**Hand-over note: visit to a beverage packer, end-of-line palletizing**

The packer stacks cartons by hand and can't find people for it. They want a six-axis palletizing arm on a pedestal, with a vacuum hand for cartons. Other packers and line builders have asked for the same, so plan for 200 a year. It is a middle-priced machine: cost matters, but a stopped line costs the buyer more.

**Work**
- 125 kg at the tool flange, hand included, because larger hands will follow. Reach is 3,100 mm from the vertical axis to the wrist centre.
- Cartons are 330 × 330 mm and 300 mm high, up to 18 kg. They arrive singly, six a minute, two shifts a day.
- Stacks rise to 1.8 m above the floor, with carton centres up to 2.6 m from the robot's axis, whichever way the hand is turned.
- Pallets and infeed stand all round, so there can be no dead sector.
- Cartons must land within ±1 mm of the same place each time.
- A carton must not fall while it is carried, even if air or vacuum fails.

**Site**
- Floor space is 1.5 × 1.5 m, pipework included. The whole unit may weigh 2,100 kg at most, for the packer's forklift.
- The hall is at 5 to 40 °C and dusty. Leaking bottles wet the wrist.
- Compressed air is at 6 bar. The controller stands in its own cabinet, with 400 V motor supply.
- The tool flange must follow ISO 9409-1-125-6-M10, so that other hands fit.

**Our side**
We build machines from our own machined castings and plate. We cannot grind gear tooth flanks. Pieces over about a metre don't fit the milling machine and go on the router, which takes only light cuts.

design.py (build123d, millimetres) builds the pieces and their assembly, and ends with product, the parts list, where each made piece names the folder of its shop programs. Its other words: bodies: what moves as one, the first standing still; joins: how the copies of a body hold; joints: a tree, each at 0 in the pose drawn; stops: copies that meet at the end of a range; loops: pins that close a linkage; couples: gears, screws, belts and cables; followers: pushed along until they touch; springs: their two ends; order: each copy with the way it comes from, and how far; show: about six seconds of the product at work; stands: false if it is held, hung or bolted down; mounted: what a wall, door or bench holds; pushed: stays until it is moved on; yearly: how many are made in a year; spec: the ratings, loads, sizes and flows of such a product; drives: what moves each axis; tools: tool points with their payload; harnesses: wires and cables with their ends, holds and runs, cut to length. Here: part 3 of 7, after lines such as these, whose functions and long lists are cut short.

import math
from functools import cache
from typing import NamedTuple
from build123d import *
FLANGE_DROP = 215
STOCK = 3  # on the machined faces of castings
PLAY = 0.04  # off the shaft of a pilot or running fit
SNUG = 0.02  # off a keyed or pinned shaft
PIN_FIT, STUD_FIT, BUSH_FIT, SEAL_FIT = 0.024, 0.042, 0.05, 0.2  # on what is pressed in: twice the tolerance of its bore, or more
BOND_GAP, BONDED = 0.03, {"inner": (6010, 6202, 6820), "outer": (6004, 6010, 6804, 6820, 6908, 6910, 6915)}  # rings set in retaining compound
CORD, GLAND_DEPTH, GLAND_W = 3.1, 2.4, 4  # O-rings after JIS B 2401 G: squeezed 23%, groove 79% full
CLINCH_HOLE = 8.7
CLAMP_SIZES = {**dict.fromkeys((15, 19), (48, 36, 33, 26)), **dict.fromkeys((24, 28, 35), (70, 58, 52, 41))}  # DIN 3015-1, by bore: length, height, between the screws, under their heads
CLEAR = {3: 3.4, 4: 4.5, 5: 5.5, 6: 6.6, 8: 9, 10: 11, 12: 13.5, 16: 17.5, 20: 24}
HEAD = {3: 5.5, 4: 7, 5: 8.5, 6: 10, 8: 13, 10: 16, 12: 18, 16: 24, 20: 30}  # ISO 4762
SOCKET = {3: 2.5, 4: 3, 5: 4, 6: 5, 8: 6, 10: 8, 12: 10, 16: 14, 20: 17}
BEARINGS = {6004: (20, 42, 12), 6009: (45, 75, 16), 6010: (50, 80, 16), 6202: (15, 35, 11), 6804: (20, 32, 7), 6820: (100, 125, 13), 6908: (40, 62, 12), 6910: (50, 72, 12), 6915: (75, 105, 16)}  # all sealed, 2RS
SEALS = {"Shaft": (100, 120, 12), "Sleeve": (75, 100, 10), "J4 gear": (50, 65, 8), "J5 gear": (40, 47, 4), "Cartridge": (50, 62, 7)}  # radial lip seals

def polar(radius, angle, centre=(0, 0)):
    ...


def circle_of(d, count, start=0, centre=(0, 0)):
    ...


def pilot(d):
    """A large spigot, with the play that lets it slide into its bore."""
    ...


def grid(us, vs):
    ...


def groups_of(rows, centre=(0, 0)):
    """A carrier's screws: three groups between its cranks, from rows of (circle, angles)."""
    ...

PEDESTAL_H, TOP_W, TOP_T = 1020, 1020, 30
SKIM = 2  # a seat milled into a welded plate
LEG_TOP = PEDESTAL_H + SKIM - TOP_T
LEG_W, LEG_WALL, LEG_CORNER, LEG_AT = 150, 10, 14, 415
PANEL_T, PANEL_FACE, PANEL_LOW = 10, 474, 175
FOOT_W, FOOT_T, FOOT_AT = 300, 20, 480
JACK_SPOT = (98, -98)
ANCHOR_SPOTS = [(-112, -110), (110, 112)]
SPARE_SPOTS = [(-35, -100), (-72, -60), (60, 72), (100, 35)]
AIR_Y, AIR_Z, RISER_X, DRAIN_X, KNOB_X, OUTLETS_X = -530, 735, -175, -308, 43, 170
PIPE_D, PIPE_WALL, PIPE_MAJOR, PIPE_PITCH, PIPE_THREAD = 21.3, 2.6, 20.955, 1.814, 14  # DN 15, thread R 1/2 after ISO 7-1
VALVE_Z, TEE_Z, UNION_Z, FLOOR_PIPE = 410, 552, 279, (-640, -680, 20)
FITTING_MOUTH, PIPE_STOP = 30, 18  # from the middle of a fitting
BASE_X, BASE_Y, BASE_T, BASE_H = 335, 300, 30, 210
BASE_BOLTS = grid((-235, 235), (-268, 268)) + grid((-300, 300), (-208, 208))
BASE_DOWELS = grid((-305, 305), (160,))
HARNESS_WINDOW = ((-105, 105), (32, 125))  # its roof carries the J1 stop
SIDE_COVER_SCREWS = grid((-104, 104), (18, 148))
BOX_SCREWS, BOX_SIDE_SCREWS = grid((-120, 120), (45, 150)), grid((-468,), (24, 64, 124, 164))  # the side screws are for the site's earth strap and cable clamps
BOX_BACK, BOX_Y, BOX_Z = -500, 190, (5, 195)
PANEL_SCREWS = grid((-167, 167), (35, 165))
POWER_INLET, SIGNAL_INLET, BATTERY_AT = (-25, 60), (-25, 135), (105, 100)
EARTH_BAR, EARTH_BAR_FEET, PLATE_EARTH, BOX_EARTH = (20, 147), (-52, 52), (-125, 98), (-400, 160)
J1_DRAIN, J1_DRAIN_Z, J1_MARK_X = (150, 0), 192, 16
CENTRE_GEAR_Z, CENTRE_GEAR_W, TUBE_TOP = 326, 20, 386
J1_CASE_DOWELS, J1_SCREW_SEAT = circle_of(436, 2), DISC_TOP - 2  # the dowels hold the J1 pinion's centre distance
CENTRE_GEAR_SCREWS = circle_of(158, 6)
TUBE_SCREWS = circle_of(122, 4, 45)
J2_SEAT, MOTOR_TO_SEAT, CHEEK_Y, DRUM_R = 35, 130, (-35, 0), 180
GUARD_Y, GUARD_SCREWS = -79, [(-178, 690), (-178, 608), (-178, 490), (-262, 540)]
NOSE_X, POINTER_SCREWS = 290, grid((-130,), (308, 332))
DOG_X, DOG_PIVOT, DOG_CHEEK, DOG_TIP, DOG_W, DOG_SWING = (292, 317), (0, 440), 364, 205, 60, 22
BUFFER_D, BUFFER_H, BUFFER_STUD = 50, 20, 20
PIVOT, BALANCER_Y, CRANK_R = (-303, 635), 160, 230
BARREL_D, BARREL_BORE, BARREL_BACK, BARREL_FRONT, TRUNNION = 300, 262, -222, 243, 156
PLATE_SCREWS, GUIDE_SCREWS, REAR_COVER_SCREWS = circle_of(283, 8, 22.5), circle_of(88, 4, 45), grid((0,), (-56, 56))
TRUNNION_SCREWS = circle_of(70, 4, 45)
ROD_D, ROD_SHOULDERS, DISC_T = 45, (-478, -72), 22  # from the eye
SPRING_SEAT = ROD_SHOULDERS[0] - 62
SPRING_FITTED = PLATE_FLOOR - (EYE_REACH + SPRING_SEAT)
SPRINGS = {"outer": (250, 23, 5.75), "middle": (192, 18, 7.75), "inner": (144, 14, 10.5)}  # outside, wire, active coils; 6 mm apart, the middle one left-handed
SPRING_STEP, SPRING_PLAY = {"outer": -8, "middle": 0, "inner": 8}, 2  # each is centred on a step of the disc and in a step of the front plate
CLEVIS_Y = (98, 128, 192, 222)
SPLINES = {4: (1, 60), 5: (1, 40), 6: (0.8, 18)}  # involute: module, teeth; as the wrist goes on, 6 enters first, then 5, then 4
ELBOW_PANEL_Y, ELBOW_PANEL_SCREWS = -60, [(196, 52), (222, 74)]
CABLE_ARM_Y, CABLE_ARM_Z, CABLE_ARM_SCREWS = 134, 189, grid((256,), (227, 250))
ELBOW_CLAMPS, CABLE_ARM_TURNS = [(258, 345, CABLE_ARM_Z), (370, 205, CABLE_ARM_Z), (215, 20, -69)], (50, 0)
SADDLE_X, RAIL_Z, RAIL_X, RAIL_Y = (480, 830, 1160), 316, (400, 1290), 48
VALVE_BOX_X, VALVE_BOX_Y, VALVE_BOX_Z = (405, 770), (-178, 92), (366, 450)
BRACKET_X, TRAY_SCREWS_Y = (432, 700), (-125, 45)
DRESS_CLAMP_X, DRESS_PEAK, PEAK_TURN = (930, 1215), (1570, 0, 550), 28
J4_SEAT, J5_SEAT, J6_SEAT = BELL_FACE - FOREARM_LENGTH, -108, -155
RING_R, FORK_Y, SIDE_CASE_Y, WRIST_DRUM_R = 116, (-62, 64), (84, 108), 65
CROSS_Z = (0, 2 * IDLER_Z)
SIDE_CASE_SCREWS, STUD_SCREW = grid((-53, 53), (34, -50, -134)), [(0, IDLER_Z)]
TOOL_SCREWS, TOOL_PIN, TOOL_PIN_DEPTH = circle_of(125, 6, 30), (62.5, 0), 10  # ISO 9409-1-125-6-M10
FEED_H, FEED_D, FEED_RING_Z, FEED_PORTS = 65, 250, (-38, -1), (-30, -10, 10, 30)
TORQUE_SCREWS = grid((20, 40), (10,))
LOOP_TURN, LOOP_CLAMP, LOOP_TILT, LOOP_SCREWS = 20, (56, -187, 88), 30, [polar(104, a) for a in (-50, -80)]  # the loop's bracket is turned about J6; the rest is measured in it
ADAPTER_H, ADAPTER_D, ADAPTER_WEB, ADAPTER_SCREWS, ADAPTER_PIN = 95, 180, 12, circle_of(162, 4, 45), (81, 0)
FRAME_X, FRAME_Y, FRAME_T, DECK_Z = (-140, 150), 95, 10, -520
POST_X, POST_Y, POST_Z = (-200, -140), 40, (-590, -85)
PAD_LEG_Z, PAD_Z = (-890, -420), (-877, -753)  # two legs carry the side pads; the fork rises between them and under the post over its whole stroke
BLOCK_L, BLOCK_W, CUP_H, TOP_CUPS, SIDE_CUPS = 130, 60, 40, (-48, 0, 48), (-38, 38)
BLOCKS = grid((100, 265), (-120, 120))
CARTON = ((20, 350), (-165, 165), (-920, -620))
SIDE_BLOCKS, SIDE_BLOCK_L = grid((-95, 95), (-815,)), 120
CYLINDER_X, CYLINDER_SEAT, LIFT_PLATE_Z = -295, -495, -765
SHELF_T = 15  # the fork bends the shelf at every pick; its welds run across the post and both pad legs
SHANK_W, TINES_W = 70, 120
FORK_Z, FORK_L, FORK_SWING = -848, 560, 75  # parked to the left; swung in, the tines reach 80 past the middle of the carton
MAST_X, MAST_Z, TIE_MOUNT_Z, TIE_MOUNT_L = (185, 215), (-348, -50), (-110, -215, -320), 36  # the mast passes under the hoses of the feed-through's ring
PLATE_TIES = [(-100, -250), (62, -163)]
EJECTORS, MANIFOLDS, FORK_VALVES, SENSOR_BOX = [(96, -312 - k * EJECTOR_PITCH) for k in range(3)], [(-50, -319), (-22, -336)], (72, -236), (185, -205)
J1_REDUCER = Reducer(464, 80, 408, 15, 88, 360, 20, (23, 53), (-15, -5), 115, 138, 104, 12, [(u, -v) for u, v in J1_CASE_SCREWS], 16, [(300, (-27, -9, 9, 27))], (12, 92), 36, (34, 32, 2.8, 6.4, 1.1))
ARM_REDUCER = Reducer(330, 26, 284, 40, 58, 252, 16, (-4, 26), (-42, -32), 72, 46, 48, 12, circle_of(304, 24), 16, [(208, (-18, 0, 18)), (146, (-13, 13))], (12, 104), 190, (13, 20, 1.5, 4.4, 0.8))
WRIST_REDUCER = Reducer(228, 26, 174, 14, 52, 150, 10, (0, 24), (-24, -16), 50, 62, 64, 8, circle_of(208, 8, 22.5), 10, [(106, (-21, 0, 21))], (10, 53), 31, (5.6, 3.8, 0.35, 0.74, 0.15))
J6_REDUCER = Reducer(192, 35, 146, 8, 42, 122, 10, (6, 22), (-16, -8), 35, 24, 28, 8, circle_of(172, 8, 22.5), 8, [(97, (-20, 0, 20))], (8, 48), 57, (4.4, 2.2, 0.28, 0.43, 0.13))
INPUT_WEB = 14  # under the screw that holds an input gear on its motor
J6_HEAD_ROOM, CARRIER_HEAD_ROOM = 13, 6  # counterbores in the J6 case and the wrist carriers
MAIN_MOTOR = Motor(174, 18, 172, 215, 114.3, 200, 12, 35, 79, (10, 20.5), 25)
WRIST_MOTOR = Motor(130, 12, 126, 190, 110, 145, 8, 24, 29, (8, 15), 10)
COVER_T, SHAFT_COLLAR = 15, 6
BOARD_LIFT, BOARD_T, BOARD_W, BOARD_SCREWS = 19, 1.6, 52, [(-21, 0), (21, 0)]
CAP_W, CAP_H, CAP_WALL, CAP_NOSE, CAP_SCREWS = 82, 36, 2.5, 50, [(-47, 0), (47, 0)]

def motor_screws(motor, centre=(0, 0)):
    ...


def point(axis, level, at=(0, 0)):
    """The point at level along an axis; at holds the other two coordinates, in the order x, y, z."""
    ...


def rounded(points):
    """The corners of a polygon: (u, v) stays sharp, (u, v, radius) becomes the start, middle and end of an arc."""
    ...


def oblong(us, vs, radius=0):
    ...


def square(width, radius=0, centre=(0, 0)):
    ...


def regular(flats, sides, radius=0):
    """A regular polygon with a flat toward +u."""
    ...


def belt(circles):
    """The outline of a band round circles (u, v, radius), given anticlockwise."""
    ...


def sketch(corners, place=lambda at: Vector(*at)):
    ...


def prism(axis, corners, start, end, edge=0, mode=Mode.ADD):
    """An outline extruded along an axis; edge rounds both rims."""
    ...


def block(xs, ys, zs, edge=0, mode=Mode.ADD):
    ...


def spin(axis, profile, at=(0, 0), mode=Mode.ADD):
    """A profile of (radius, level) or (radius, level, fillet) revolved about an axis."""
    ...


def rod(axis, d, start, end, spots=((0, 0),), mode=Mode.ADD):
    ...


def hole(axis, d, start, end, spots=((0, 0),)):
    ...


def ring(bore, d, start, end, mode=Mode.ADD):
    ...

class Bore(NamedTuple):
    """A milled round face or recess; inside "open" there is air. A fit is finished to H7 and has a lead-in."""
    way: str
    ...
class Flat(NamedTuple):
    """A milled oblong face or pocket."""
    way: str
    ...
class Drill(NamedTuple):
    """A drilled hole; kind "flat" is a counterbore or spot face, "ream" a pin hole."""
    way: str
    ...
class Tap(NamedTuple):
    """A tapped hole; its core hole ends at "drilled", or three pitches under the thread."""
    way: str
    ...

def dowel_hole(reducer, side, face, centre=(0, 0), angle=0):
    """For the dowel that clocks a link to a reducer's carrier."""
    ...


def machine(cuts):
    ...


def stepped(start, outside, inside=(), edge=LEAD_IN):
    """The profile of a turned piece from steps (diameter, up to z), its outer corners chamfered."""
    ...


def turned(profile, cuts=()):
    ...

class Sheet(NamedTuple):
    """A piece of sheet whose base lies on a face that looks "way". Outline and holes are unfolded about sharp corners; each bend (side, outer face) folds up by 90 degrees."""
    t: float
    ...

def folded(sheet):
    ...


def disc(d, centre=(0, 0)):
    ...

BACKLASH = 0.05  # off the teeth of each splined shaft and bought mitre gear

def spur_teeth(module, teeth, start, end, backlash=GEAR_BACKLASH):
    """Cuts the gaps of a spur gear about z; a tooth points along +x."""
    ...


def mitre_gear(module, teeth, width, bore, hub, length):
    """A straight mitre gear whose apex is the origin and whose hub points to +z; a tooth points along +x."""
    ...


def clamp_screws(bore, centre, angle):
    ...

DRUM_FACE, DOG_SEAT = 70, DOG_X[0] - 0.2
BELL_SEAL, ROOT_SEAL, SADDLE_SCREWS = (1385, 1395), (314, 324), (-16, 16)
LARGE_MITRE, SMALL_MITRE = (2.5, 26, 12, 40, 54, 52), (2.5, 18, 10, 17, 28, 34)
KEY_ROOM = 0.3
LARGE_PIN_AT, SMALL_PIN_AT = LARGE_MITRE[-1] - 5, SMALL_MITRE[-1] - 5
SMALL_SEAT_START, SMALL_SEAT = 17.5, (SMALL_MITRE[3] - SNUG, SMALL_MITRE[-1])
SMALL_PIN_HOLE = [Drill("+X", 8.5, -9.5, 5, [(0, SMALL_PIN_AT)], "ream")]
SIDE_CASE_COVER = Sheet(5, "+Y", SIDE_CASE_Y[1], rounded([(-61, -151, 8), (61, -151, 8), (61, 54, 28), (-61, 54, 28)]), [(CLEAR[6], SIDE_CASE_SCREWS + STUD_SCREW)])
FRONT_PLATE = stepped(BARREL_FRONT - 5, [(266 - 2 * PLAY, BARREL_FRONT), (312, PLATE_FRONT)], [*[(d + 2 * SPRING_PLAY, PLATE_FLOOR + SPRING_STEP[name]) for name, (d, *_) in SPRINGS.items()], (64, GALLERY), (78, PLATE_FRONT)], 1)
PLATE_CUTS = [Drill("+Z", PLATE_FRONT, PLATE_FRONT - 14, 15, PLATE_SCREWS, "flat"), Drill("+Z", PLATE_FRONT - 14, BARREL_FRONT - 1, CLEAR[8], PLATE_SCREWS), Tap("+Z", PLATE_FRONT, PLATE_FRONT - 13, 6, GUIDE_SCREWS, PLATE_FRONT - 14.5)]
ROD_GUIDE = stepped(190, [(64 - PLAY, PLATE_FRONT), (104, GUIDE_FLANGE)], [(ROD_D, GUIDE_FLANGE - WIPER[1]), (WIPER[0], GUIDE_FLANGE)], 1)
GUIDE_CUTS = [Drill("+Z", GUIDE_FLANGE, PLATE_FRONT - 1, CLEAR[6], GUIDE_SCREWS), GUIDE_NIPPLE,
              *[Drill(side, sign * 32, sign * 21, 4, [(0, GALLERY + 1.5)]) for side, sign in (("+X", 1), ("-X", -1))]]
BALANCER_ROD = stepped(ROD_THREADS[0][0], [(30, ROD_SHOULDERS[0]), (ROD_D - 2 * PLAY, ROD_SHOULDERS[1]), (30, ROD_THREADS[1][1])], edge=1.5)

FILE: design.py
DISC_STEPS = zip([252, *[d - 2 * wire - SPRING_PLAY for d, wire, _ in SPRINGS.values()]], [*[SPRING_SEAT + step for step in SPRING_STEP.values()], ROD_SHOULDERS[0]])
SPRING_DISC = stepped(SPRING_SEAT - 22, list(DISC_STEPS), [(88, ROD_SHOULDERS[0] - DISC_T), (30.2, ROD_SHOULDERS[0])], 1)
ROD_EYE = Sheet(50, "+Y", -25, belt([(0, 0, 42), (-26, ROD_SHOULDERS[1] + 4, 4), (26, ROD_SHOULDERS[1] + 4, 4)]),
                cuts=[Bore("+Y", 25, -26, 48, fit=True), Drill("-Z", ROD_SHOULDERS[1], ROD_SHOULDERS[1] + 6, 31, kind="flat"), Tap("-Z", ROD_SHOULDERS[1] + 6, ROD_SHOULDERS[1] + 36, 30)])
THRUST_WASHER_T = 1.5
TRUNNION_SHOULDER = CHEEK_Y[0] - (BALANCER_Y - TRUNNION - THRUST_WASHER_T - 0.2)
TRUNNION_PIN = stepped(-63, [(40 - PLAY, TRUNNION_SHOULDER), (50 - PLAY, 0), (96, 11)])
TRUNNION_NIPPLE = Tap("+Z", 11, 1, 8, drilled=-53)  # grease runs along each pin and out into the groove of its bush
TRUNNION_PIN_CUTS = [Drill("+Z", 11, 4, 11, TRUNNION_SCREWS, "flat"), Drill("+Z", 4, -1, CLEAR[6], TRUNNION_SCREWS), TRUNNION_NIPPLE, Drill("+Y", 20, 0, 4, [(0, -51)])]
EYE_PIN = stepped(CLEVIS_Y[0] + 0.5, [(40 - PLAY, CLEVIS_Y[3]), (56, CLEVIS_Y[3] + 8)], edge=1)
EYE_NIPPLE = Tap("+Z", CLEVIS_Y[3] + 8, CLEVIS_Y[3] - 2, 8, drilled=BALANCER_Y - 2)
EYE_PIN_CUTS = [Tap("-Z", CLEVIS_Y[0] + 0.5, CLEVIS_Y[0] + 26, 12), EYE_NIPPLE, Drill("+Y", 20, 0, 4, [(0, BALANCER_Y)])]
KEEPER = Sheet(5, "-Y", CLEVIS_Y[0], disc(56), [(CLEAR[12], [(0, 0)])])
BARREL_COVER = Sheet(3, "-Z", BARREL_BACK, disc(146), [(CLEAR[6], REAR_COVER_SCREWS)])


def make_front_plate():
    return turned(FRONT_PLATE, PLATE_CUTS)


def make_rod_guide():
    return turned(ROD_GUIDE, GUIDE_CUTS)


def make_balancer_rod():
    return turned(BALANCER_ROD)


def make_spring_disc():
    return turned(SPRING_DISC)


def make_rod_eye():
    return folded(ROD_EYE)


def make_trunnion_pin():
    return turned(TRUNNION_PIN, TRUNNION_PIN_CUTS)


def make_eye_pin():
    return turned(EYE_PIN, EYE_PIN_CUTS)


def make_keeper():
    return folded(KEEPER)


def make_barrel_cover():
    return folded(BARREL_COVER)


def coil(name):
    d, wire, _ = SPRINGS[name]
    with BuildPart() as spring:
        ring(d - 2 * wire, d, 0, SPRING_FITTED)
    return spring.part


def make_outer_spring():
    return coil("outer")


def make_middle_spring():
    return coil("middle")


def make_inner_spring():
    return coil("inner")


# ================================================================ encoder cap and board, on a motor's end cover
CAP_DRAFT = math.tan(math.radians(2))
SOCKET_W, EAR_T, SOCKET_SCREWS = 16, 3, grid((-12.5, 12.5), (-37,))  # the cap stands in a bead of silicone, which also closes its slot round the socket


def cap_outline(inset):
    flats, nose, half = CAP_W - 2 * inset, CAP_NOSE - inset, 24 - inset
    corners = [(*polar(flats / 2 / math.cos(math.pi / 8), a), 5 - inset / 2) for a in (-22.5, 22.5, 67.5, 112.5, 157.5, 202.5)]
    neck = half - flats / math.sqrt(2)
    return rounded([*corners, (-half, neck, 2 + inset), (-half, -nose, 5 - inset / 2), (half, -nose, 5 - inset / 2), (half, neck, 2 + inset)])


def cap_body(wall):
    with BuildPart(mode=Mode.PRIVATE) as body:
        loft([sketch(cap_outline(wall + z * CAP_DRAFT), lambda at: point("Z", z, at)) for z in (0, CAP_H - wall)], ruled=True)
        fillet(body.edges().group_by(Axis.Z)[-1], 3 - wall * 0.7)
    return body.part


@cache
def cap_room():
    with BuildPart(mode=Mode.PRIVATE) as room:
        add(cap_body(CAP_WALL))
        half = SOCKET_W / 2 + 0.2
        prism("Y", rounded([(-half - 1, 0), (half + 1, 0), (half, BOARD_LIFT + 0.3), (-half, BOARD_LIFT + 0.3)]), -CAP_NOSE - 1, -CAP_NOSE + 6)
        prism("X", rounded([(-CAP_NOSE - 2, 0), (-CAP_NOSE - 0.9, 0), (-CAP_NOSE + 0.3, 22), (-CAP_NOSE - 2, 22)]), -20, 20, mode=Mode.SUBTRACT)
    return room.part


def make_encoder_cap():
    with BuildPart() as cap:
        add(cap_body(0))
        prism("Z", belt([(*at, 6) for at in CAP_SCREWS]), 0, EAR_T)
        add(cap_room(), mode=Mode.SUBTRACT)
        hole("Z", CLEAR[4], 0, EAR_T, CAP_SCREWS)
    return cap.part


def make_encoder_board():
    with BuildPart() as board:
        prism("Z", square(BOARD_W), 0, BOARD_T)
        hole("Z", 3.2, 0, BOARD_T, BOARD_SCREWS)
    return board.part


# ================================================================ covers, guards and brackets
BOX_FRONT = -BASE_X - STOCK
BOX_DEPTH = BOX_FRONT - BOX_BACK
AIR_INLET = (-72, 50)
INLET_FACE, INLET_HOLES = BOX_BACK - 7, grid((-65, 65), (-16, 16))  # heavy-duty housing, size 24B
INLET_SCREWS = [(y + dy, z + dz) for y, z in (POWER_INLET, SIGNAL_INLET) for dy, dz in INLET_HOLES] + [(BATTERY_AT[0], BATTERY_AT[1] + dz) for dz in (-48, 48)]
SIDE_COVER = Sheet(3, "-Y", -BASE_Y - 1, oblong((-116, 116), (6, 161), 8), [(CLEAR[6], SIDE_COVER_SCREWS), (20.5, [AIR_INLET])])
BOX_WINDOW = oblong(HARNESS_WINDOW[0], (HARNESS_WINDOW[1][0], EARTH_BAR[1] + 15), 15)
BOX_BODY = Sheet(3, "-X", BOX_FRONT, oblong((-BOX_Y - BOX_DEPTH, BOX_Y + BOX_DEPTH), (BOX_Z[0] + 3, BOX_Z[1] - 3), 5), [(CLEAR[8], BOX_SCREWS)], [BOX_WINDOW], [("+U", BOX_Y), ("-U", -BOX_Y)],
                 [Tap("-Y", -BOX_Y, 3 - BOX_Y, 6, BOX_SIDE_SCREWS), Tap("+Y", BOX_Y, BOX_Y - 3, 6, [BOX_EARTH])])
BOX_HOOD = Sheet(3, "+X", BOX_BACK - 3, oblong((-BOX_Y, BOX_Y), (BOX_Z[0] - BOX_DEPTH - 3, BOX_Z[1] + BOX_DEPTH + 3), 3), (), [oblong((-148, 152), (30, 170), 10)], [("+V", BOX_Z[1]), ("-V", BOX_Z[0])],
                 [Drill("-X", BOX_BACK - 3, BOX_BACK + 1, CLINCH_HOLE, PANEL_SCREWS)])
CONNECTOR_PLATE = Sheet(4, "-X", BOX_BACK - 3, oblong((-180, 180), (16, 184), 5), [(CLEAR[6], PANEL_SCREWS)], [*[oblong((y - 56, y + 56), (z - 17.5, z + 17.5), 3) for y, z in (POWER_INLET, SIGNAL_INLET)], square(77, 3, BATTERY_AT)],
                        cuts=[Tap("-X", INLET_FACE, BOX_BACK - 3, 4, INLET_SCREWS), Tap("-X", INLET_FACE, BOX_BACK - 3, 6, [PLATE_EARTH])])
CABLE_GUARD = Sheet(3, "+Y", GUARD_Y - 3, rounded([(-150, 410, 5), (-138, 743, 5), (-258, 741, 5), (-256, 712), (-240, 708), (-318, 502), (-372, 502, 5), (-372, 410, 5)]), [(CLEAR[8], GUARD_SCREWS)], (), [("-U", -330)])
J1_POINTER = Sheet(5, "+X", NOSE_X, oblong((-166, -114), (210, 344), 5), [(CLEAR[8], POINTER_SCREWS)], (), [("-V", 262)])

J1_DOG = Sheet(DOG_X[1] - DOG_X[0], "+X", DOG_X[0], rounded([(-DOG_W / 2, DOG_TIP, 8), (DOG_W / 2, DOG_TIP, 8), (DOG_W / 2, 400), (28.5, DOG_PIVOT[1] + 28.5, 28.5), (-28.5, DOG_PIVOT[1] + 28.5, 28.5), (-DOG_W / 2, 400)]),
               cuts=[Drill("+X", DOG_X[1], DOG_X[0] - 1, 24, [DOG_PIVOT], "ream")])
DOG_BUSH = stepped(DOG_SEAT, [(24 - 2 * PLAY, DOG_X[1] + 0.2), (36, DOG_X[1] + 5)], [(16.5, DOG_X[1] + 5)])
PANEL_AIR, PANEL_SPARE, PANEL_SOCKET = (238, -8), (212, -36), (290, 22)
ELBOW_PANEL = Sheet(3, "+Y", ELBOW_PANEL_Y - 3, rounded([(172, -198, 8), (252, -198, 8), (252, -55), (322, 0, 10), (322, 60, 10), (262, 92, 10), (172, 92, 8)]),
                    [(CLEAR[8], ELBOW_PANEL_SCREWS), (20.5, [PANEL_AIR, PANEL_SPARE, PANEL_SOCKET])], (), [("-V", ELBOW_CLAMPS[2][2] - 3)],
                    [Drill("+Z", ELBOW_CLAMPS[2][2], ELBOW_CLAMPS[2][2] - 4, CLINCH_HOLE, clamp_screws(19, ELBOW_CLAMPS[2][:2], 90))])
CABLE_ARM = Sheet(8, "+Y", CABLE_ARM_Y, rounded([(335, 8, 10), (232, 8, 6), (218, -4, 6), (268, -64, 8), (405, 6, 30), (405, 223, 8), (330, 262, 8), (243, 262, 8), (243, 215, 4), (335, 215, 4)]),
                  bends=[("-V", CABLE_ARM_Z)], cuts=[Drill("+Y", CABLE_ARM_Y + 8, CABLE_ARM_Y - 1, CLEAR[8], CABLE_ARM_SCREWS),
                                                     Tap("-Z", CABLE_ARM_Z, CABLE_ARM_Z + 8, 6, [at for clamp, turn in zip(ELBOW_CLAMPS, CABLE_ARM_TURNS) for at in clamp_screws(24, clamp[:2], turn)])])
RAIL_TOP = RAIL_Z + 4
RAIL = Sheet(4, "-Z", RAIL_TOP, oblong(RAIL_X, (-RAIL_Y - 26, RAIL_Y + 26), 4), [(CLEAR[8], grid(SADDLE_X, SADDLE_SCREWS))], (), [("+V", RAIL_Y), ("-V", -RAIL_Y)],
             [Drill("+Z", RAIL_TOP, RAIL_Z - 1, CLINCH_HOLE, [at for x in DRESS_CLAMP_X for at in clamp_screws(35, (x, 0), 90)])])
DRESS_ARM = Sheet(8, "-Y", RAIL_Y + 8, rounded([(1225, 298, 3), (1300, 298, 30), (1480, 486, 60), (1595, 505, 15), (1595, 646, 6), (1545, 646, 6), (1545, 526, 4), (1462, 524, 60), (1282, 340, 30), (1225, 322, 3)]),
                  bends=[("+V", DRESS_PEAK[2])], cuts=[Tap("+Z", DRESS_PEAK[2], DRESS_PEAK[2] - 8, 6, clamp_screws(35, DRESS_PEAK[:2], 90 + PEAK_TURN))])
BOX_BRACKET = Sheet(3, "+X", -15, oblong((-140, 60), (RAIL_TOP - 26, VALVE_BOX_Z[0] + 26), 4), (), (), [("+V", VALVE_BOX_Z[0]), ("-V", RAIL_TOP)], [Drill("+Z", VALVE_BOX_Z[0], VALVE_BOX_Z[0] - 4, CLINCH_HOLE, grid((0,), TRAY_SCREWS_Y))])
TRAY_H = VALVE_BOX_Z[1] - VALVE_BOX_Z[0]
MANIFOLD_X, MANIFOLD_Y, MANIFOLD_SCREWS = (470, 640), (-165, 25), grid((490, 620), (-40,))
VALVE_TRAY = Sheet(3, "+Z", VALVE_BOX_Z[0], oblong(VALVE_BOX_X, (VALVE_BOX_Y[0] - TRAY_H, VALVE_BOX_Y[1] + TRAY_H), 3), [(CLEAR[6], grid(BRACKET_X, TRAY_SCREWS_Y) + MANIFOLD_SCREWS)], (),
                   [("+V", VALVE_BOX_Y[1]), ("-V", VALVE_BOX_Y[0])])


def make_side_cover():
    return folded(SIDE_COVER)


def make_box_body():
    return folded(BOX_BODY)


def make_box_hood():
    return folded(BOX_HOOD)


def make_connector_plate():
    return folded(CONNECTOR_PLATE)


def make_cable_guard():
    return folded(CABLE_GUARD)


def make_j1_pointer():
    return folded(J1_POINTER)


def make_j1_dog():
    return folded(J1_DOG)


def make_dog_bush():
    return turned(DOG_BUSH)


def make_elbow_panel():
    return folded(ELBOW_PANEL)


def make_cable_arm():
    return folded(CABLE_ARM)


def make_rail():
    return folded(RAIL)


def make_dress_arm():
    return folded(DRESS_ARM)


def make_box_bracket():
    return folded(BOX_BRACKET)


def make_valve_tray():
    return folded(VALVE_TRAY)


# ================================================================ pedestal and air supply
PANEL_HALF = LEG_AT - LEG_W / 2
AIR_UNIT_SCREWS, SPARE_TAPS = grid((-62, 8), (AIR_Z + 42,)), grid((75,), (AIR_Z - 68, AIR_Z + 52))
TOP_PLATE = Sheet(TOP_T, "+Z", SKIM - TOP_T, square(TOP_W, 6), cuts=[Flat("+Z", SKIM, 0, (-BASE_X - 8, BASE_X + 8), (-BASE_Y - 8, BASE_Y + 8)), Tap("+Z", 0, SKIM - TOP_T, 20, BASE_BOLTS),
                                                                   Drill("+Z", 0, -12, 12, BASE_DOWELS, "ream"), Tap("+Z", SKIM, SKIM - TOP_T, 16, grid((-455, 455), (-455, 455)))])
FOOT_PLATE = Sheet(FOOT_T, "+Z", 0, square(FOOT_W, 6), [(20, ANCHOR_SPOTS + SPARE_SPOTS)], cuts=[Tap("+Z", FOOT_T, 0, 20, [JACK_SPOT])])
SIDE_PANEL = Sheet(PANEL_T, "+Y", -PANEL_FACE, oblong((-PANEL_HALF, PANEL_HALF), (PANEL_LOW, LEG_TOP)))
AIR_PANEL = SIDE_PANEL._replace(cuts=[Tap("-Y", -PANEL_FACE, PANEL_T - PANEL_FACE, 8, AIR_UNIT_SCREWS), Tap("-Y", -PANEL_FACE, PANEL_T - PANEL_FACE, 8, SPARE_TAPS)])


def make_top_plate():
    return folded(TOP_PLATE)


def make_foot_plate():
    return folded(FOOT_PLATE)


def make_side_panel():
    return folded(SIDE_PANEL)


def make_air_panel():
    return folded(AIR_PANEL)


def make_leg():
    with BuildPart() as leg:
        prism("Z", square(LEG_W, LEG_CORNER), FOOT_T, LEG_TOP)
        prism("Z", square(LEG_W - 2 * LEG_WALL, LEG_CORNER - LEG_WALL), FOOT_T, LEG_TOP, mode=Mode.SUBTRACT)
    return leg.part


# From the middle of one fitting to the middle of the next
PIPES = {"Riser": [((RISER_X, AIR_Y, AIR_Z), (RISER_X, AIR_Y, TEE_Z))],
         "Branch": [((RISER_X, AIR_Y, TEE_Z), (DRAIN_X, AIR_Y, TEE_Z))],
         "Valve": [((x, AIR_Y, TEE_Z), (x, AIR_Y, VALVE_Z)) for x in (RISER_X, DRAIN_X)],
         "Union": [((RISER_X, AIR_Y, VALVE_Z), (RISER_X, AIR_Y, UNION_Z))],
         "Down": [((RISER_X, AIR_Y, UNION_Z), (RISER_X, AIR_Y, FLOOR_PIPE[2]))],
         "Floor": [((RISER_X, AIR_Y, FLOOR_PIPE[2]), (RISER_X, *FLOOR_PIPE[1:]))],
         "Supply": [((RISER_X, *FLOOR_PIPE[1:]), FLOOR_PIPE)]}
PIPE_ENDS = {name: (PIPE_STOP, math.dist(*runs[0]) - PIPE_STOP) for name, runs in PIPES.items()}


def pipe(name):
    first, last = PIPE_ENDS[name]
    with BuildPart() as tube:
        ring(PIPE_D - 2 * PIPE_WALL, PIPE_MAJOR, first, last)
        ring(PIPE_D - 2 * PIPE_WALL, PIPE_D, first + PIPE_THREAD, last - PIPE_THREAD)
    return tube.part


def make_riser_pipe():
    return pipe("Riser")


def make_branch_pipe():
    return pipe("Branch")


def make_valve_pipe():
    return pipe("Valve")


def make_union_pipe():
    return pipe("Union")


def make_down_pipe():
    return pipe("Down")


def make_floor_pipe():
    return pipe("Floor")


def make_supply_pipe():
    return pipe("Supply")


# ================================================================ hand
ADAPTER = stepped(-ADAPTER_H, [(pilot(ADAPTER_D), -FEED_H), (80 - PLAY, 5 - FEED_H)], [(146, -FEED_H - ADAPTER_WEB), (50, 5 - FEED_H)])  # ISO 9409-1-125-6-M10 on top
ADAPTER_CUTS = [Drill("+Z", -FEED_H, -FEED_H - ADAPTER_WEB - 1, CLEAR[10], TOOL_SCREWS), Drill("+Z", -FEED_H, -FEED_H - ADAPTER_WEB - 1, 6, [TOOL_PIN]), Drill("+Z", -FEED_H, -FEED_H - TOOL_PIN_DEPTH, 10, [TOOL_PIN], "ream"),
                Tap("-Z", -ADAPTER_H, 20 - ADAPTER_H, 8, ADAPTER_SCREWS), Drill("-Z", -ADAPTER_H, 8 - ADAPTER_H, 8, [ADAPTER_PIN], "ream")]
TORQUE_ARM_SCREWS = [(x, z + FLANGE_DROP) for x, z in SIDE_CASE_SCREWS[2::3]]  # the lowest two of the side case
TORQUE_ARM = Sheet(3, "+Y", SIDE_CASE_Y[1] + SIDE_CASE_COVER.t, rounded([(8, 1, 5), (52, 1, 5), (62, 70, 20), (62, 91, 5), (-62, 91, 5), (-62, 71, 5), (-24, 66, 20)]), [(CLEAR[6], TORQUE_ARM_SCREWS + TORQUE_SCREWS)])


def loop_bracket():
    """Its foot lies on the feed-through's ring, and its upright carries the end of the hose loop."""
    (x, y, z), t, foot, half = LOOP_CLAMP, 5, FEED_RING_Z[1], 26
    top = y - (z - foot + 38)
    outline = rounded([(*polar(88, -90), 5), (*polar(120, -90), 10), (x - half, y + 35, 20), (x - half, top, 6), (x + half, top, 6), (x + half, -72, 10), (*polar(88, -40), 5), (*polar(88, -65), 60)])
    return Sheet(t, "+Z", foot, outline, [(CLEAR[8], LOOP_SCREWS)], (), [("-V", y)], [Tap("-Y", y, y + t, 6, clamp_screws(35, (x, z), 90 + LOOP_TILT))])


LOOP_BRACKET = loop_bracket()
FRAME_TOP, DECK_TOP, PAD_X = -ADAPTER_H - FRAME_T, DECK_Z + FRAME_T, CARTON[0][0] - CUP_H - BLOCK_W
BLOCK_SCREWS = (-24, 24)
EJECTOR_SCREWS, AIR_MANIFOLD_SCREWS, FORK_VALVE_SCREWS, SENSOR_BOX_SCREWS = grid((-45, 45), (0,)), grid((0,), (-58, 58)), grid((-38, 38), (-26, 26)), grid((0,), (-66, 66))
VALVE_PLATE_Z, VALVE_PLATE_SCREWS = (-408, FRAME_TOP - 5), grid((-105,), (-125, -310, -380)) + grid((0, 105), (-125,)) + [(18, -396)]
VALVE_PLATE_TAPS = [(x + u, z + v) for places, spots in ((EJECTORS, EJECTOR_SCREWS), (MANIFOLDS, AIR_MANIFOLD_SCREWS), ([FORK_VALVES], FORK_VALVE_SCREWS)) for x, z in places for u, v in spots]
VALVE_PLATE = Sheet(6, "-Y", -FRAME_Y, oblong(FRAME_X, VALVE_PLATE_Z, 5), [(CLEAR[6], VALVE_PLATE_SCREWS)], cuts=[Tap("-Y", -FRAME_Y - 6, -FRAME_Y, d, spots) for d, spots in ((4, VALVE_PLATE_TAPS), (5, PLATE_TIES))])
CYLINDER_SCREWS = grid((CYLINDER_X - 32, CYLINDER_X + 32), (-22.5, 22.5))
SWIVEL_SCREWS, FORK_SCREWS, GUIDE_RODS = grid((-34, 34), (-22, 22)), circle_of(40, 4, 45), grid((0,), (-45, 0, 45))
ROOF_SCREWS_X = (-125, -85, -45, 45, 85, 125)  # the roof is finished by itself and screwed to the welded frame
ROOF_SCREWS, POST_SCREWS = grid(ROOF_SCREWS_X, (FRAME_T / 2 - FRAME_Y, FRAME_Y - FRAME_T / 2)), grid((-20, 20), (FRAME_TOP + 6,))
FRAME_ROOF = Sheet(FRAME_T + SKIM, "+Z", FRAME_TOP, oblong((FRAME_X[0], FRAME_X[1] - 2), (-FRAME_Y - 5, FRAME_Y + 5), 3), [(90, [(0, 0)])],
                   cuts=[Bore("+Z", SKIM - ADAPTER_H, -ADAPTER_H, ADAPTER_D, open=88), Drill("+Z", -ADAPTER_H, FRAME_TOP - 0.5, CLEAR[8], ADAPTER_SCREWS), Drill("+Z", -ADAPTER_H, FRAME_TOP - 0.5, 8, [ADAPTER_PIN], "ream"),
                         Drill("+Z", SKIM - ADAPTER_H, FRAME_TOP - 0.5, CLEAR[5], ROOF_SCREWS), Tap("-X", FRAME_X[0], FRAME_X[0] + 14, 5, POST_SCREWS)])
FRAME_SIDE = Sheet(FRAME_T, "+Y", 0, rounded([(FRAME_X[0], DECK_TOP), (215, DECK_TOP), (235, -420, 10), (FRAME_X[1], -400, 20), (FRAME_X[1], FRAME_TOP), (FRAME_X[0], FRAME_TOP)]), (),
                   [rounded([(-120, -500, 5), (-45, -455, 5), (-120, -455, 5)]), rounded([(-45, -498, 5), (185, -498, 6), (185, -468, 6), (5, -468, 10)])],
                   cuts=[Tap("-Y", 0, FRAME_T, 6, VALVE_PLATE_SCREWS), Tap("+Z", FRAME_TOP, FRAME_TOP - 16, 5, grid(ROOF_SCREWS_X, (FRAME_T / 2,)))])
DRESS_MAST = Sheet(FRAME_T, "+Y", -FRAME_Y, rounded([(FRAME_X[1], MAST_Z[0]), (MAST_X[1], MAST_Z[0], 5), (MAST_X[1], MAST_Z[1], 5), (MAST_X[0], MAST_Z[1], 5), (MAST_X[0], FRAME_TOP, 15), (FRAME_X[1], FRAME_TOP)]),
                   cuts=[Tap("-Y", -FRAME_Y, FRAME_T - FRAME_Y, 4, [(SENSOR_BOX[0] + u, SENSOR_BOX[1] + v) for u, v in SENSOR_BOX_SCREWS]), Tap("+X", MAST_X[1], MAST_X[1] - 12, 5, grid((FRAME_T / 2 - FRAME_Y,), TIE_MOUNT_Z))])
DECK = Sheet(FRAME_T, "+Z", DECK_Z, rounded([(FRAME_X[0], -FRAME_Y - 8), (0, -FRAME_Y - 8), (20, -152, 10), (345, -152, 10), (345, 152, 10), (20, 152, 10), (0, FRAME_Y + 8), (FRAME_X[0], FRAME_Y + 8)]),
             [(22, BLOCKS)], [oblong((-105, 305), (-68, 68), 20)], cuts=[Drill("+Z", DECK_TOP, DECK_Z - 1, CLEAR[6], [(x + dx, y) for x, y in BLOCKS for dx in BLOCK_SCREWS])])
PAD_Y, PAD_MIDDLE = SIDE_BLOCKS[1]
PAD_LEG = Sheet(FRAME_T, "+Y", 0, rounded([(POST_X[0], PAD_LEG_Z[0], 4), (POST_X[1], PAD_LEG_Z[0], 4), (POST_X[1], PAD_Z[0] + 14, 8), (PAD_X - FRAME_T, PAD_Z[0] + 14), (PAD_X - FRAME_T, PAD_Z[1] - 14), (POST_X[1], PAD_Z[1] - 14, 8),
                                           (POST_X[1], PAD_LEG_Z[1], 4), (POST_X[0], PAD_LEG_Z[1], 4)]))
PAD_PLATE = Sheet(FRAME_T, "-X", PAD_X, oblong((POST_Y, 130), [z - PAD_MIDDLE for z in PAD_Z], 8), [(22, [(PAD_Y, 0)])], cuts=[Drill("+X", PAD_X, PAD_X - FRAME_T - 1, CLEAR[6], grid((PAD_Y,), BLOCK_SCREWS))])
SHELF_EDGE = CYLINDER_X - 48
SHELF_SLOTS = [p for _, y in GUIDE_RODS[::-1] for p in ((SHELF_EDGE, y + 12, 3), (CYLINDER_X + 13, y + 12, 11), (CYLINDER_X + 13, y - 12, 11), (SHELF_EDGE, y - 12, 3))]
CYLINDER_SHELF = Sheet(SHELF_T, "-Z", CYLINDER_SEAT, rounded([(SHELF_EDGE, -70, 3), (POST_X[0], -70, 8), (POST_X[0], 70, 8), (SHELF_EDGE, 70, 3), *SHELF_SLOTS]), cuts=[Tap("+Z", CYLINDER_SEAT, CYLINDER_SEAT - SHELF_T, 6, CYLINDER_SCREWS)])
FORK_HALF = [(35, SHANK_W / 2, 20), (-235, SHANK_W / 2, 30), (-295, TINES_W / 2, 30), (-FORK_L, TINES_W / 2, 7), (-FORK_L, TINES_W / 2 - 16, 7), (-305, 34, 30), (-255, 14, 12)]
FORK = Sheet(15, "+Z", FORK_Z, rounded(FORK_HALF + [(x, -y, r) for x, y, r in FORK_HALF[::-1]]),
             cuts=[Drill("-Z", FORK_Z, FORK_Z + 16, CLEAR[6], FORK_SCREWS)])
# It stands between the pad legs while the fork bears, so that the fork can't swing out when the air fails; at the swing's height it passes under them
KEY_FOOT, KEY_TOP, KEY_HALF = FORK_Z + FORK.t, FORK_Z + FORK.t + 74, POST_Y - 3
SWING_KEY = Sheet(10, "+X", -180, rounded([(-KEY_HALF, KEY_FOOT), (KEY_HALF, KEY_FOOT), (KEY_HALF, KEY_TOP, 5), (-KEY_HALF, KEY_TOP, 5)]))
POST_WALL, POST_MIDDLE, POST_HALF = 5, sum(POST_X) / 2, (POST_X[1] - POST_X[0]) / 2
REGULATOR_Z = -215
REGULATOR_SCREWS = grid((-17, 17), (REGULATOR_Z - 32,))
POST_CUTS = [Tap("-Y", -POST_Y, POST_WALL - POST_Y, 4, REGULATOR_SCREWS), Drill("+X", POST_HALF, POST_HALF - POST_WALL - 1, CLEAR[5], POST_SCREWS), Drill("-X", -POST_HALF, POST_WALL + 1 - POST_HALF, 10, POST_SCREWS)]


def make_adapter():
    floor = -FEED_H - TOOL_PIN_DEPTH
    with BuildPart() as adapter:
        spin("Z", ADAPTER)
        machine(ADAPTER_CUTS)
        spin("Z", [(0, floor), (4.9, floor), (0, floor - 3)], TOOL_PIN, mode=Mode.SUBTRACT)  # the pin bottoms on the drill's cone, over a knock-out hole
    return adapter.part


def make_torque_arm():
    return folded(TORQUE_ARM)


def make_loop_bracket():
    return folded(LOOP_BRACKET)


def make_valve_plate():
    return folded(VALVE_PLATE)


def make_frame_roof():
    return folded(FRAME_ROOF)


def make_frame_side():
    return folded(FRAME_SIDE)


def make_dress_mast():
    return folded(DRESS_MAST)


def make_deck():
    return folded(DECK)


def make_pad_plate():
    return folded(PAD_PLATE)


def make_cylinder_shelf():
    return folded(CYLINDER_SHELF)


def make_fork():
    return folded(FORK)


def make_swing_key():
    return folded(SWING_KEY)


def make_post():
    with BuildPart() as tube:
        prism("Z", oblong((-POST_HALF, POST_HALF), (-POST_Y, POST_Y), POST_WALL + 1), *POST_Z)
        prism("Z", oblong((POST_WALL - POST_HALF, POST_HALF - POST_WALL), (POST_WALL - POST_Y, POST_Y - POST_WALL), 1), *POST_Z, mode=Mode.SUBTRACT)
        machine(POST_CUTS)
    return tube.part


def make_pad_leg():
    return folded(PAD_LEG)


def block_cuts(length, cups):
    """A gallery from one end joins the hose's port on top to the cups' threads below."""
    middle = -BLOCK_W / 2
    return [Tap("+X", length / 2, length / 2 - 13, 10, [(0, middle)], min(cups) - 5), Tap("+Z", 0, -12, 10, drilled=middle), Tap("+Z", 0, -14, 6, grid(BLOCK_SCREWS, (0,))), Tap("-Z", -BLOCK_W, 14 - BLOCK_W, 10, grid(cups, (0,)), middle)]


def vacuum_block(length, cups):
    with BuildPart() as manifold:
        prism("X", square(BLOCK_W, 3, (0, -BLOCK_W / 2)), -length / 2, length / 2)
        machine(block_cuts(length, cups))
    return manifold.part


def make_top_block():
    return vacuum_block(BLOCK_L, TOP_CUPS)


def make_side_block():
    return vacuum_block(SIDE_BLOCK_L, SIDE_CUPS)


# ================================================================ bought: reducers, their lobes and teeth left undrawn
def reducer_sizes(r):
    """The carrier's journal, the case's bore, and where the two main bearings begin."""
    return r.out_d - r.ball, r.out_d + r.ball, (r.discs[0] - 2 - r.ball, r.discs[1] + 2)


def reducer_posts(r):
    return groups_of(r.carrier_rows) if r is WRIST_REDUCER else circle_of(2.1 * r.crank_r, 3, 60), 18 if r is WRIST_REDUCER else 0.5 * r.crank_r


def reducer_case(r):
    journal, bore, _ = reducer_sizes(r)
    with BuildPart() as case:
        ring(bore, pilot(r.case_d), -r.back, max(r.flange_t, r.out - 10))
        ring(bore, r.flange_d, 0, r.flange_t)
        ring(journal + 2, bore, *r.discs)  # pin ring
        if r is J1_REDUCER:
            hole("Z", r.case_screw, 0, 30, r.case_spots)
            hole("Z", 12, 0, 13, J1_CASE_DOWELS)
        else:
            hole("Z", CLEAR[r.case_screw], 0, r.flange_t, r.case_spots)
        if r is J6_REDUCER:
            hole("Z", 14, r.flange_t - J6_HEAD_ROOM, r.flange_t, r.case_spots)
    return case.part


def carrier_thread(r):
    return round(1.75 * r.carrier_screw)


def reducer_carrier(r):
    journal, _, _ = reducer_sizes(r)
    posts, post_d = reducer_posts(r)
    with BuildPart() as carrier:
        ring(r.hollow, journal, r.planets[1] + 2, r.discs[0] - 2)
        ring(r.hollow, journal, r.discs[1] + 2, r.out)
        ring(r.hollow, pilot(r.out_d), r.discs[1] + 2.1 + r.ball, r.out)
        rod("Z", post_d, r.discs[0] - 2, r.discs[1] + 2, posts)
        hole("Z", 0.26 * r.crank_r, r.planets[1], r.discs[1] + 10, circle_of(2 * r.crank_r, 3))
        if r is WRIST_REDUCER:
            hole("Z", CLEAR[r.carrier_screw], r.planets[1], r.out, posts)
            hole("Z", HEAD[r.carrier_screw] + 1.5, r.planets[1], CARRIER_HEAD_ROOM - r.back, posts)
        else:
            hole("Z", r.carrier_screw, r.out - carrier_thread(r), r.out, groups_of(r.carrier_rows))
        if r is J1_REDUCER:
            hole("Z", 6, r.out - 16, r.out, TUBE_SCREWS)
            hole("Z", r.sun_d + 1, r.planets[1], 1)
            hole("Z", 8, r.discs[1], r.out, [J1_DRAIN])
        machine([dowel_hole(r, "+Z", r.out)])
    return carrier.part


ECCENTRIC = 1.2


def cycloid_disc(r):
    posts, post_d = reducer_posts(r)
    half = (r.discs[1] - r.discs[0]) / 2
    with BuildPart() as plate:
        ring(r.hollow + 7, reducer_sizes(r)[0] - 1, 0, half - 0.5)
        hole("Z", post_d + 3, 0, half, posts)
        hole("Z", 0.4 * r.crank_r, 0, half, circle_of(2 * r.crank_r, 3))
    return plate.part


def crankshaft(r):
    middle = sum(r.discs) / 2
    with BuildPart() as crank:
        rod("Z", 0.26 * r.crank_r, r.planets[0], r.discs[1] + 10)
        rod("Z", 2 * r.crank_r - r.sun_d - 1, *r.planets)
        rod("Z", 0.4 * r.crank_r, r.discs[0], middle - 0.5, [(ECCENTRIC, 0)])
        rod("Z", 0.4 * r.crank_r, middle, r.discs[1] - 0.5, [(-ECCENTRIC, 0)])
    return crank.part


@cache
def plain_ring(bore, d, width):
    with BuildPart() as part:
        ring(bore, d, 0, width)
    return part.part


def main_bearings(r, places):
    journal, bore, levels = reducer_sizes(r)
    return [place * Pos(0, 0, z) * plain_ring(journal + 0.1, bore, r.ball) for place in places for z in levels]


def cycloid_discs(r, places):
    plate = cycloid_disc(r)
    return [place * Pos(x, 0, z) * plate for place in places for x, z in ((ECCENTRIC, r.discs[0]), (-ECCENTRIC, sum(r.discs) / 2))]


def crankshafts(r, places):
    crank = crankshaft(r)
    return [place * Pos(*at) * crank for place in places for at in circle_of(2 * r.crank_r, 3)]


def j1_input():
    with BuildPart() as sleeve:
        top = CENTRE_GEAR_Z + CENTRE_GEAR_W
        spin("Z", stepped(293, [(J1_REDUCER.sun_d, 312), (176, CENTRE_GEAR_Z), (136 - PLAY, top)], [(125, 311), (116, top - 13), (125, top)]))
        hole("Z", 8, 312, CENTRE_GEAR_Z, CENTRE_GEAR_SCREWS)
    return sleeve.part


def input_journal(r, seat, sign=1):
    """The steps of an input shaft's collar, which its carrier holds between its two plates."""
    low, high = sorted(seat + sign * z for z in (r.discs[0] - 1.9, r.discs[1] + 1.9))
    return [(r.hollow - 0.1, low), (r.hollow + 3, high)]


def arm_input():
    width, top = MAIN_MOTOR.key
    start, end = SHAFT_COLLAR - MOTOR_TO_SEAT, MAIN_MOTOR.shaft_end + 1 - MOTOR_TO_SEAT
    with BuildPart() as gear:
        spin("Z", stepped(start, [(52, -44), (ARM_REDUCER.sun_d, -20)], [(MAIN_MOTOR.shaft, end), (CLEAR[12], end + INPUT_WEB), (20, -20)]))
        block((0, top + KEY_ROOM), (-width / 2, width / 2), (start, end), mode=Mode.SUBTRACT)
    return gear.part


def j4_input():
    with BuildPart() as gear:
        spin("Z", stepped(-56, [(WRIST_REDUCER.sun_d, -14), *input_journal(WRIST_REDUCER, 0), (WRIST_REDUCER.hollow - 0.1, 44)], [(52, 44)], 1.5))
        spur_teeth(*SPLINES[4], -56, -30, BACKLASH)
    return gear.part


def j5_input():
    with BuildPart() as gear:
        spin("Z", stepped(34, [(40 - SNUG, LARGE_MITRE[-1]), (50, 58), *input_journal(WRIST_REDUCER, -J5_SEAT, -1), (WRIST_REDUCER.hollow - 0.1, 122), (WRIST_REDUCER.sun_d, 132), (30 - PLAY, 139)]))
        hole("X", 5, -21, 21, [(0, LARGE_PIN_AT)])
    return gear.part


def j6_input():
    with BuildPart() as gear:
        spin("Z", stepped(SMALL_SEAT_START, [SMALL_SEAT, (J6_REDUCER.sun_d, 45), *input_journal(J6_REDUCER, CROSS_Z[1] - J6_SEAT), (J6_REDUCER.hollow - 0.1, 88)]))
        machine(SMALL_PIN_HOLE)
    return gear.part


@cache
def mitre(sizes, pin_at):
    with BuildPart() as gear:
        mitre_gear(*sizes)
        hole("X", 5, -30, 30, [(0, pin_at)])
        if sizes is LARGE_MITRE:
            hole("Z", 70, 0, 25)  # faced back, so that a small one passes
    return gear.part


# ================================================================ bought: servo motors
BEARING_W, COVER_SOCKET_HOLES = 12, [(x, side * y) for x, y in SOCKET_SCREWS for side in (1, -1)]


def power_socket(m):
    """Its mouth, and the way that it looks: straight on the main motors, swivelled on the wrist motors."""
    z = 52 - m.length
    return ((0, -m.body / 2 - 18, z), (0, -1, 0)) if m is MAIN_MOTOR else ((16, -m.body / 2 - 16, z + 16), (math.sqrt(0.5), 0, math.sqrt(0.5)))


@cache
def motor_frame(m):
    mouth, out = power_socket(m)
    with BuildPart() as frame:
        prism("Z", square(m.flange, 14), -m.flange_t, 0, 1)
        prism("Z", regular(m.body, 8, 4), COVER_T - m.length, -m.flange_t + 1)
        rod("Z", m.pilot - PLAY, 0, 5)
        rod("Y", 26, -m.body / 2 + 2, -m.body / 2 - (18 if m is MAIN_MOTOR else 28), [(0, 52 - m.length)])
        if m is WRIST_MOTOR:
            add(Solid.make_cylinder(10, 20, Plane(mouth, z_dir=-Vector(out))))
        hole("Z", m.body - 16, -m.length, -20)
        hole("Z", 2 * m.shaft + 2, -20, BEARING_W - 20)
        hole("Z", m.shaft + 8.2, -20, 5)
        hole("Z", CLEAR[m.screw], -m.flange_t, 0, motor_screws(m))
    return frame.part


@cache
def motor_winding(m):
    with BuildPart() as winding:
        inner, outer = 0.26 * m.body + 0.8, m.body / 2 - 8
        spin("Z", [(inner + 3, -24, 6), (outer - 4, -24, 6), (outer - 4, -38), (outer, -38), (outer, 84 - m.length), (outer - 4, 84 - m.length), (outer - 4, 70 - m.length, 6), (inner + 3, 70 - m.length, 6), (inner + 3, 84 - m.length),
                   (inner, 84 - m.length), (inner, -38), (inner + 3, -38)])
    return winding.part


@cache
def motor_rotor(m):
    width, top = m.key
    with BuildPart() as rotor:
        rod("Z", 8, -m.length - BOARD_LIFT + 3, -m.length + 5)  # carries the encoder's magnet
        rod("Z", m.shaft + 8, 3.2 - m.length, SHAFT_COLLAR)
        rod("Z", 0.6 * m.body, 50 - m.length, 56 - m.length)  # brake disc
        rod("Z", 0.52 * m.body, 84 - m.length, -38)
        rod("Z", m.shaft - SNUG, 0, m.shaft_end)
        block((0, top), (SNUG - width / 2, width / 2 - SNUG), (SHAFT_COLLAR + 2, m.shaft_end - 1))
        hole("Z", m.screw, m.shaft_end - 26, m.shaft_end)
    return rotor.part


@cache
def motor_brake(m):
    with BuildPart() as brake:
        ring(m.shaft + 20, m.body - 24, COVER_T - m.length, 64 - m.length)
        hole("Z", 0.6 * m.body + 4, 49.8 - m.length, 56.2 - m.length)
    return brake.part


@cache
def motor_cover(m):
    with BuildPart() as cover:
        prism("Z", regular(m.body + 2, 8, 6), -m.length, COVER_T - m.length, 2)
        rod("Z", 6.5, -m.length - BOARD_LIFT, -m.length, BOARD_SCREWS)
        hole("Z", 2 * m.shaft + 2, 3 - m.length, COVER_T - m.length)
        hole("Z", 10, -m.length, 3 - m.length)
        hole("Z", 3, -m.length - BOARD_LIFT, 9 - m.length - BOARD_LIFT, BOARD_SCREWS)
        hole("Z", 4, -m.length, 10 - m.length, CAP_SCREWS)
        hole("Z", 3, -m.length, 8 - m.length, COVER_SOCKET_HOLES)
    return cover.part


def motor_bearings(m, places):
    return [place * Pos(0, 0, z) * plain_ring(m.shaft + 8.1, 2 * m.shaft + 1.95, BEARING_W - 0.2) for place in places for z in (-19.9, 3.1 - m.length)]


ENCODER_MOUTH = (0, -CAP_NOSE - 13, 10)


def encoder_socket():
    with BuildPart() as socket:
        block((-SOCKET_W / 2, SOCKET_W / 2), (-CAP_NOSE, -17), (0.2, BOARD_LIFT))
        rod("Y", 12, ENCODER_MOUTH[1], -CAP_NOSE, [ENCODER_MOUTH[::2]])
        prism("Z", belt([(*at, 4) for at in SOCKET_SCREWS]), 0, EAR_T)
        hole("Z", CLEAR[3], 0, EAR_T, SOCKET_SCREWS)
    return socket.part


# ================================================================ bought: standard parts
@cache
def cap_screw(d, length):
    with BuildPart() as screw:
        spin("Z", [(0, -length), (d / 2 - 0.5, -length), (d / 2, 0.5 - length), (d / 2, 0), (HEAD[d] / 2, 0), (HEAD[d] / 2, 0.9 * d), (HEAD[d] / 2 - 0.09 * d, d), (0, d)])
        prism("Z", regular(SOCKET[d], 6), 0.45 * d, d, mode=Mode.SUBTRACT)
    return screw.part


@cache
def nut(d, flats, height):
    with BuildPart() as part:
        prism("Z", rounded(circle_of(flats / math.cos(math.pi / 6), 6)), 0, height)
        hole("Z", d, 0, height)
    return part.part


def lock_nut():
    with BuildPart() as part:
        spin("Z", stepped(0, [(54, 1), (65, 10)], [(45, 10)], 0.3))
        with PolarLocations(0, 4):
            block((30, 34), (-3, 3), (0, 10), mode=Mode.SUBTRACT)
    return part.part


@cache
def clinch_nut():
    return turned(stepped(-0.9, [(CLINCH_HOLE, 0), (11, 4)], [(6, 4)], 0.05))

def lip_seal(name):
    bore, d, width = SEALS[name]
    return plain_ring(bore, d + SEAL_FIT, width)


def o_ring(bore):
    with BuildPart() as seal:
        Torus((bore + CORD) / 2, CORD / 2)
    return seal.part


@cache
def pin(d, start, end):
    return turned(stepped(start, [(d, end)], edge=0.4))


@cache
def diamond_pin(d):
    """A press shank under a head that is relieved to two lands, so that it locates along y only."""
    with BuildPart() as part:
        spin("Z", stepped(-d, [(d + PIN_FIT, 0), (d - SNUG, d)], edge=0.4))
        with PolarLocations(0, 2):
            prism("Z", rounded([(0.1 * d, -d / 2), (d, -d / 2), (d, d / 2), (0.1 * d, d / 2), (0.4 * d, 0)]), 0, d, mode=Mode.SUBTRACT)
    return part.part


def bush(length):
    """A plain bush with a grease groove."""
    return turned(stepped(0, [(48 + BUSH_FIT, length)], [(40, length / 2 - 2.5), (42, length / 2 + 2.5), (40, length)]))


@cache
def grease_nipple():
    with BuildPart() as nipple:
        spin("Z", [(0, -5.5), (4, -5.5), (4, 3), (2.4, 4), (2.4, 5.5), (3.25, 7.5, 1.5), (2, 10), (0, 10)])
        prism("Z", regular(9, 6), 0, 3)
    return nipple.part


def circlip():
    with BuildPart() as clip:
        ring(19, 24, 0, 1.2)
        block((0, 13), (-1.5, 1.5), (0, 1.2), mode=Mode.SUBTRACT)
    return clip.part


def buffer():
    return turned([(0, -BUFFER_STUD), (5, -BUFFER_STUD), (5, 0), (BUFFER_D / 2, 0), (BUFFER_D / 2, BUFFER_H, 3), (0, BUFFER_H)])


def raceway(number, gap):
    """The line between a bearing's rings; the row of balls is drawn with the outer one."""
    bore, d, width = BEARINGS[number]
    land, groove = bore / 2 + 0.2 * (d - bore) + gap, bore / 2 + 0.1 * (d - bore) + gap
    return [(land, 0), (land, 0.25 * width), (groove, 0.4 * width), (groove, 0.6 * width), (land, 0.75 * width), (land, width)]


def inner_ring(number):
    bore, _, width = BEARINGS[number]
    bore += BOND_GAP * (number in BONDED["inner"])
    return turned([(bore / 2, 0), *raceway(number, 0), (bore / 2, width)])


def outer_ring(number):
    _, d, width = BEARINGS[number]
    d -= BOND_GAP * (number in BONDED["outer"])
    return turned([(d / 2, 0), (d / 2, width), *raceway(number, 0.03)[::-1]])


@cache
def cable_clamp(bore):
    """A block clamp after DIN 3015; the cable runs along x."""
    length, height, _, seat = CLAMP_SIZES[bore]
    with BuildPart() as clamp:
        prism("X", oblong((-length / 2, length / 2), (0, height), 2), -15, 15)
        hole("X", bore, -15, 15, [(0, height / 2)])
        hole("Z", CLEAR[6], 0, height, clamp_screws(bore, (0, 0), 90))
        hole("Z", 11, seat, height, clamp_screws(bore, (0, 0), 90))
    return clamp.part


def bulkhead(bore, outside):
    """A union or socket that passes a panel's hole; its nut is on the inside, at -z."""
    with BuildPart() as part:
        rod("Z", 20, -18, 0)
        prism("Z", regular(24, 6), 0, 7)
        rod("Z", 18, 7, outside)
        if bore:
            hole("Z", bore, -18, outside)
    return part.part


def hand_plug():
    with BuildPart() as plug:
        block((-20, 42), (-19, 19), (8, 52), 7)
        hole("Z", 18, 8, 22)
    return plug.part
